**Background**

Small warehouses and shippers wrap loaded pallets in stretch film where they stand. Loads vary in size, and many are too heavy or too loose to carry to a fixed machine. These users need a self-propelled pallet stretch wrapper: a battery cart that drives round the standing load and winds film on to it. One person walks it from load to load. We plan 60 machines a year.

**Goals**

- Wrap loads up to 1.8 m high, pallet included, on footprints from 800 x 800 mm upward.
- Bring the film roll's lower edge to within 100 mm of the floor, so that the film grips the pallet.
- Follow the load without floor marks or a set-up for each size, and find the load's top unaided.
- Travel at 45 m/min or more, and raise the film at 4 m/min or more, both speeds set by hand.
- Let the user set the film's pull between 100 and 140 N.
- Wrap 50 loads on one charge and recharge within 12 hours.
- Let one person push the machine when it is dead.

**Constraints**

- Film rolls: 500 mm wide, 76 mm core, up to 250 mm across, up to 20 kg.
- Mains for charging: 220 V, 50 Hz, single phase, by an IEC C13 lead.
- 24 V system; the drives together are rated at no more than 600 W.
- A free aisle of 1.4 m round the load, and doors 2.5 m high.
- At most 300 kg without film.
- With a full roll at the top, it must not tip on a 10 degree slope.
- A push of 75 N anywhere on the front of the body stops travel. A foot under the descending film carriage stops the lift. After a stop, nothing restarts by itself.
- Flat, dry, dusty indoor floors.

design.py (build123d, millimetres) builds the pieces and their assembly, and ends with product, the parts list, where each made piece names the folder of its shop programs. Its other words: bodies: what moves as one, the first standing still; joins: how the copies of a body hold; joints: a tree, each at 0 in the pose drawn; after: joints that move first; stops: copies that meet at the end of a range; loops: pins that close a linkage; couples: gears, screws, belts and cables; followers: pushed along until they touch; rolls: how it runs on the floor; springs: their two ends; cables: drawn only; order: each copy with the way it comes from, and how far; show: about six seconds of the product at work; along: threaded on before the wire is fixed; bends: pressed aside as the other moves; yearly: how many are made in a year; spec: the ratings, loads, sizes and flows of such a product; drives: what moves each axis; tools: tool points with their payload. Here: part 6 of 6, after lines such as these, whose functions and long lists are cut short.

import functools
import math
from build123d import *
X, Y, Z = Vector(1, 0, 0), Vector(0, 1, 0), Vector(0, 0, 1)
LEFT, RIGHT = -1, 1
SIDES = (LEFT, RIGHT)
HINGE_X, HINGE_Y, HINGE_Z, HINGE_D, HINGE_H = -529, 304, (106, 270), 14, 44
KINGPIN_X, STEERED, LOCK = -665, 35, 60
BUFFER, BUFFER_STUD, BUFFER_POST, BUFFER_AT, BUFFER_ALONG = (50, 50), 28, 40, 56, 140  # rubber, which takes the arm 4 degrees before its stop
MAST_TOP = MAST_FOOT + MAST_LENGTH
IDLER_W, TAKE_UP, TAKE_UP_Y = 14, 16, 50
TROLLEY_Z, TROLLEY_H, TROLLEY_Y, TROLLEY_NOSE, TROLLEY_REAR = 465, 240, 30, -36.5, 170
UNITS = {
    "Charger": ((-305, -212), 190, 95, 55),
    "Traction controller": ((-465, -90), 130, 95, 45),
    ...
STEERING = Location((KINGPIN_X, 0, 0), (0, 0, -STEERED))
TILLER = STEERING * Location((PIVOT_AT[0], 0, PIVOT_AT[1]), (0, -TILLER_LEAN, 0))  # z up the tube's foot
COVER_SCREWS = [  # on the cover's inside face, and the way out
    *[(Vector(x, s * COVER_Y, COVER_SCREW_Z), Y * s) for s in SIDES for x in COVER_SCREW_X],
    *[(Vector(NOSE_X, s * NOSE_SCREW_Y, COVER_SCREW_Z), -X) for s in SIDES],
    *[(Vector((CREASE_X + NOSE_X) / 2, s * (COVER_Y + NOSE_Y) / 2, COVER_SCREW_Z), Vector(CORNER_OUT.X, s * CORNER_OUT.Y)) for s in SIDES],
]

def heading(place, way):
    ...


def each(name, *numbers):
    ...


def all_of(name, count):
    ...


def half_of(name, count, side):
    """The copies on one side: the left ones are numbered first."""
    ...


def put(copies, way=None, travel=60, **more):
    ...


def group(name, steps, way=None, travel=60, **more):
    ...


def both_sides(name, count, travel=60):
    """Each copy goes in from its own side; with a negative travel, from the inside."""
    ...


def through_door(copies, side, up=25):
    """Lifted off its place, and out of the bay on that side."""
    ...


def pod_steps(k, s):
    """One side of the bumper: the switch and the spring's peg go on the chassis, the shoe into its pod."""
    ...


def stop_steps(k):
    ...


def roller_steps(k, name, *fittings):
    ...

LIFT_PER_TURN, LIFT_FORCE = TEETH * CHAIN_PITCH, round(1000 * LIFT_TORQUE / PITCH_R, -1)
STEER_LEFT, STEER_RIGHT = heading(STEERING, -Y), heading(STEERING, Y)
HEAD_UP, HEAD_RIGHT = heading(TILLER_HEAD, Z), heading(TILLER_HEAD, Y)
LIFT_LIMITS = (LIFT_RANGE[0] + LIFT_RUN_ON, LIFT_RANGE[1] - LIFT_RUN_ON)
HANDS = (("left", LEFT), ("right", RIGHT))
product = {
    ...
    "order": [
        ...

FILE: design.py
        *group("power tray", [put("Power tray-1"), put(all_of("Unit nut", 14), -Z), put([f"{name}-1" for name in UNITS], Z), put(all_of("Unit screw", 14), Z)], Z), put(all_of("Tray screw", 4), Z),
        *group("mast", [
            put("Mast-1"), *both_sides("Cheek nut", 2, -15), put(all_of("Mast stud", 4), -X, 20), put(all_of("Conduit grommet", 2), -X, 15), put("Mast foot-1", -Z),
            *stop_steps(1), put(["Lower trunking-1", "Upper trunking-1", "Cable saddle-1", *each("Cable clip", 5, 6, 7, 8, 9)], X, 140), put(all_of("Saddle screw", 2), X, 140),
            *group("idler", [put("Idler pin-1"), put(["Idler sprocket-1", "Idler bearing-1"], Y, 90), *both_sides("Idler collar", 2, 80), put(all_of("Idler collar screw", 2), X)],
                   path=[[0, 0, TAKE_UP / 2], [100, 0, 0]]),
            put(all_of("Take-up nut", 2), X, 80), put(all_of("Take-up screw", 2), -Z, 90),
            *[step for hand, s in HANDS for step in group(f"{hand} rail", [
                put(f"{hand.title()} rail-1"), put([*half_of("Weld nut", 4, s), *half_of("Rail nut", 20, s), *half_of("Strip nut", 12, s)], -Y * s)], X, 160)],
            put(["Carrier lug-1", *each("Cable clip", 10, 11, 12)], X), put("Carrier end-1", -Y), put(each("Carrier screw", 1, 2), -Y), *both_sides("Rail screw", 20),
            *group("trolley", [  # it comes out the same way, once the lift shaft and the upper stop are off
                put("Trolley face-1"), put("Chain comb-1", -X), put(["Left trolley cheek-1", "Right trolley cheek-1"], -X),
                *both_sides("Trolley roller", 8), *both_sides("Roller pin", 8), put(each("Roller nut", 1, 2, 3, 4), Y, 12), put(each("Roller nut", 5, 6, 7, 8), -Y, 12),
                put(["Carrier end-2", "Cable clip-13"], Y), put(each("Carrier screw", 3, 4), Y),
            ], Z, MAST_TOP - TROLLEY_Z + 10),
            *stop_steps(2), put("Left mast strip-1", -Y), put("Right mast strip-1", Y), *both_sides("Strip screw", 12),
            put(["Worm gearbox-1", "Lift motor-1", "Gearbox sleeve-1"], Y), put(all_of("Gearbox bolt", 4), -Y, 25), put("Drive sprocket-1", Z, 120),
            *group("lift shaft", [put("Lift shaft-1"), put(["Sprocket key-1", "Gearbox key-1"], X, 20)], -Y, 260),
            put("Sprocket screw-1", X, 120),
            put(["Flange bearing-1", "Flange bearing insert-1", "Flange bearing ring-1"], -Y), put(all_of("Bearing bolt", 2), -Y), put(all_of("Bearing nut", 2), path=[[0, 20, 0], [30, 30, 0], [120, 0, 0]]),
            *both_sides("Shaft washer", 2), *both_sides("Shaft screw", 2), put("Chain-1", in_place="threaded"), put("Chain keeper-1", Y, 110),
            *group("mast cap", [put("Mast cap-1"), put(each("Cap nut", 1, 2), X, 15), put(each("Cap nut", 3, 4), Y, 15), put(each("Cap nut", 5, 6), -Y, 15)], Z),
            put(each("Cap screw", 1, 2), -X), put(each("Cap screw", 3, 4), -Y), put(each("Cap screw", 5, 6), Y),
        ], Z, 560),
        put(all_of("Mast shim", 2), -X, 110), *both_sides("Mast washer", 4), *both_sides("Mast bolt", 4), *both_sides("Cheek screw", 2), put("Mast plug-1", Z),
        *group("chain guard", [put("Guard foot-1"), put("Chain guard-1", Z)], X, 100), put(all_of("Guard screw", 2), Z, 30),
        *group("control box", [put("Box body-1"), *[put(each("Clinch nut", k, k + 1, k + 2), path=[[0, 8, 0], [30 * s, 0, 0], [0, -40, 0]]) for k, s in ((1, 1), (4, -1))],
                               put(all_of("Box nut", 4), -X, 20), put("Box end-1", -Z), put("Box end-2", Z), put(all_of("Stand-off", 8), Y, 20),
                               put("Logic board-1", -Y, 120), put(all_of("Board screw", 8), -Y, 120)], -X),
        put(all_of("Box bolt", 4), path=[[15, 0, 0], [0, 3, 0], [200, 0, 0]]), put("Grommet-6", path=[[-35, 0, 0], [0, -140, 0]]),
        *group("panel", [
            put("Panel-1"), put(["Lamp body-1", "Lamp lens-1"], -Y),
            *[put([f"{body}-{k}", f"{key}-{k}"], -Y) for body, key in (("Lift button body", "Lift button"), ("Speed dial body", "Speed knob")) for k in (1, 2)],
            put(["Twin button body-1", "Start key-1", "Stop key-1"], -Y), put(["Emergency stop body-1", "Emergency stop head-1"], -Y), put([*all_of("Panel nut", 6), "Emergency stop nut-1"], Y),
            put("Emergency stop contacts-1", Y),
            put(["Battery meter-1", "Meter display-1"], -Y), put(["Timer-1", "Timer display-1"], -Y, 80),
        ], -Y, 80),
        put(all_of("Panel screw", 6), -Y),
        *pod_steps(1, LEFT), *pod_steps(2, RIGHT),
        *group("bumper", [put("Bumper strap-1"), put(all_of("Bumper rubber", 2), -X, 20)], -X), *both_sides("Shoe screw", 8),
        *[step for k in (1, 2) for step in group(f"battery {k}", [
            put(f"Battery-{k}"), *group(f"strap {k}", [put(f"Battery strap-{k}"), put(f"Strap pad-{k}", -Z)], Z, 200)], -Y, 520)],
        through_door(["Main fuse-1", "Pole lug-2"], LEFT), through_door(each("Pole lug", 1, 3), RIGHT),
        *[through_door(each(name, k, k + 2), s) for name in ("Strap screw", "Pole screw", "Pole boot") for k, s in enumerate(SIDES, 1)],
        *[step for k, (hand, s) in enumerate(HANDS, 1) for step in group(
            f"{hand} door", [put(f"Battery door-{k}"), put([*all_of(f"{hand.title()} hinge socket", 2), f"Door knob-{k}"], Y * s), put(f"Door knob nut-{k}", -Y * s)],
            Z, 20, turn={"at": [HINGE_X, s * HINGE_Y, 0], "axis": [0, 0, s], "angle": 90})],
        # In service the cover comes off the same way, with the tiller pulled down.
        *group("cover", [put("Cover shell-1"), put("Cover nose-1", -X), put(["Cover left corner-1", "Cover right corner-1"], -X), put(all_of("Cover end", 2), X)],
               path=[[0, 0, 160], [-260, 0, 0]]),
        *[put(f"Cover screw-{k}", out, 30) for k, (_, out) in enumerate(COVER_SCREWS, 1)],
        *group("tiller", [
            put("Tiller tube-1"), put("Tiller foot-1", heading(TILLER, -Z)), put("Pivot block-1", heading(TILLER, -Z)), put("Tiller sector-1", heading(TILLER, X)), put("Head plate-1", HEAD_UP), put("Tiller head-1", HEAD_UP),
            put("Tiller grip-1", -HEAD_RIGHT), put("Tiller grip-2", HEAD_RIGHT), put("Eye bolt-1", heading(TILLER, X)), put("Eye nut-1", heading(TILLER, -X)),
            put("Tiller grommet-1", heading(TILLER, Y)),
            put("Drive button nut-2", HEAD_UP), put(["Drive button body-2", "Drive button-2"], HEAD_RIGHT),
            *group("head cap", [put("Head cap-1"), put(["Drive button body-1", "Drive button-1"], HEAD_UP), put("Drive button nut-1", -HEAD_UP)], HEAD_UP),
            put("Head screw-1", -HEAD_RIGHT), put("Head screw-2", HEAD_RIGHT),
        ], path=[list(heading(STEERING, -X) * 90), [0, 0, 200]]),
        put("Tiller pivot-1", STEER_LEFT, 90), put("Pivot nut-1", STEER_RIGHT), put("Tiller stop-1", STEER_RIGHT, 30), put("Tiller spring-1", -Z, 60),
        *group("carriage", [
            put("Carriage frame-1"), put("Carriage post-1", -Y), put("Photocell hood-1", Z),
            put(each("Small grommet", 1, 3), Z, 15), put(["Small grommet-2", *each("Cable clip", 14, 15)], X, 15), put("Safety edge-1", -Z), put("Lead splitter-1", -Y), put("Splitter screw-1", X, 20),
            put("Photocell-1", X), put(all_of("Photocell screw", 2), X),
            put(all_of("Roller spacer", 2), Y),
            *roller_steps(1, "Brake", put("Brake roller plug-1", -Z), put("Roller sleeve-1", Z, 540), put("Brake disc-1", Z), put("Disc lining-1", Z)),
            put("Brake plate-1", Y, 150), *roller_steps(2, "Guide", put("Guide roller plug-1", -Z), put("Guide roller plug-2", Z)),
            put(["Brake axle-1", "Roller axle-1"], Z, 580), put(all_of("Roller screw", 2), -Z),
            put("Brake pin-1", Z), put("Brake sleeve-1", Z, 110), put("Brake spring-1", Z, 80), put("Knob washer-2", Z), put("Brake knob-1", Z),
        ], X),
        put(all_of("Carriage screw", 4), X),
        put("Spindle foot-1", Z), put(all_of("Foot screw", 3), -Z, 30), put("Brake lining-1", Z), put("Roll spindle-1", Z),
        put("Roll hub-1", Z, 600), put("Cone collar-1", Z, 600), put("Cone collar screw-1", X, 20), put(["Film core-1", "Film roll-1"], Z, 600), put("Roll cone-1", Z, 120),
        *group("brake cup", [put("Brake cup-1"), put("Keyed lining-1", -Z)], Z), put("Core spring-1", Z), put("Knob washer-1", Z), put("Core knob-1", Z),
    ],
    "show": [
        {"move": {"steering": STEERED, "lift": LIFT_LIMITS[0]}, "seconds": 1},
        {"move": {"roll": 700, "lift": 600, "film roll": 540, "brake roller": -900, "guide roller": 1600, "feeler wheel": 270}, "seconds": 2, "steady": True},
        {"move": {"roll": 1400, "lift": LIFT_LIMITS[1], "film roll": 1080, "brake roller": -1800, "guide roller": 3200, "feeler wheel": 540}, "seconds": 2, "steady": True},
        {"move": {"steering": STEERED - BUFFER_AT, "lift": 500, "film roll": 1440}, "seconds": 1.5},
        {"move": {"steering": 0, "lift": 0, "tiller": 45}, "seconds": 1.5},
        {"move": {"tiller": 0}, "seconds": 0.5},
    ],
    "spec": {
        "grams": 250000,
        "volts": 24, "watts": 600, "size": [1675, None, MAST_TOP],
        "work": [{"drive": "lift", "by": "motor", "out": "lift", "travel": LIFT_LIMITS[1] - LIFT_LIMITS[0], "newtons": 200, "rated": LIFT_FORCE}],
        "loads": [{"on": "Guide roller tube-1", "newtons": 160, "way": [0, 1, 0]}, {"on": "Feeler tyre-1", "newtons": 150, "way": [0, -1, 0]}],  # the film's pull, and the pallet on the feeler
    },
}
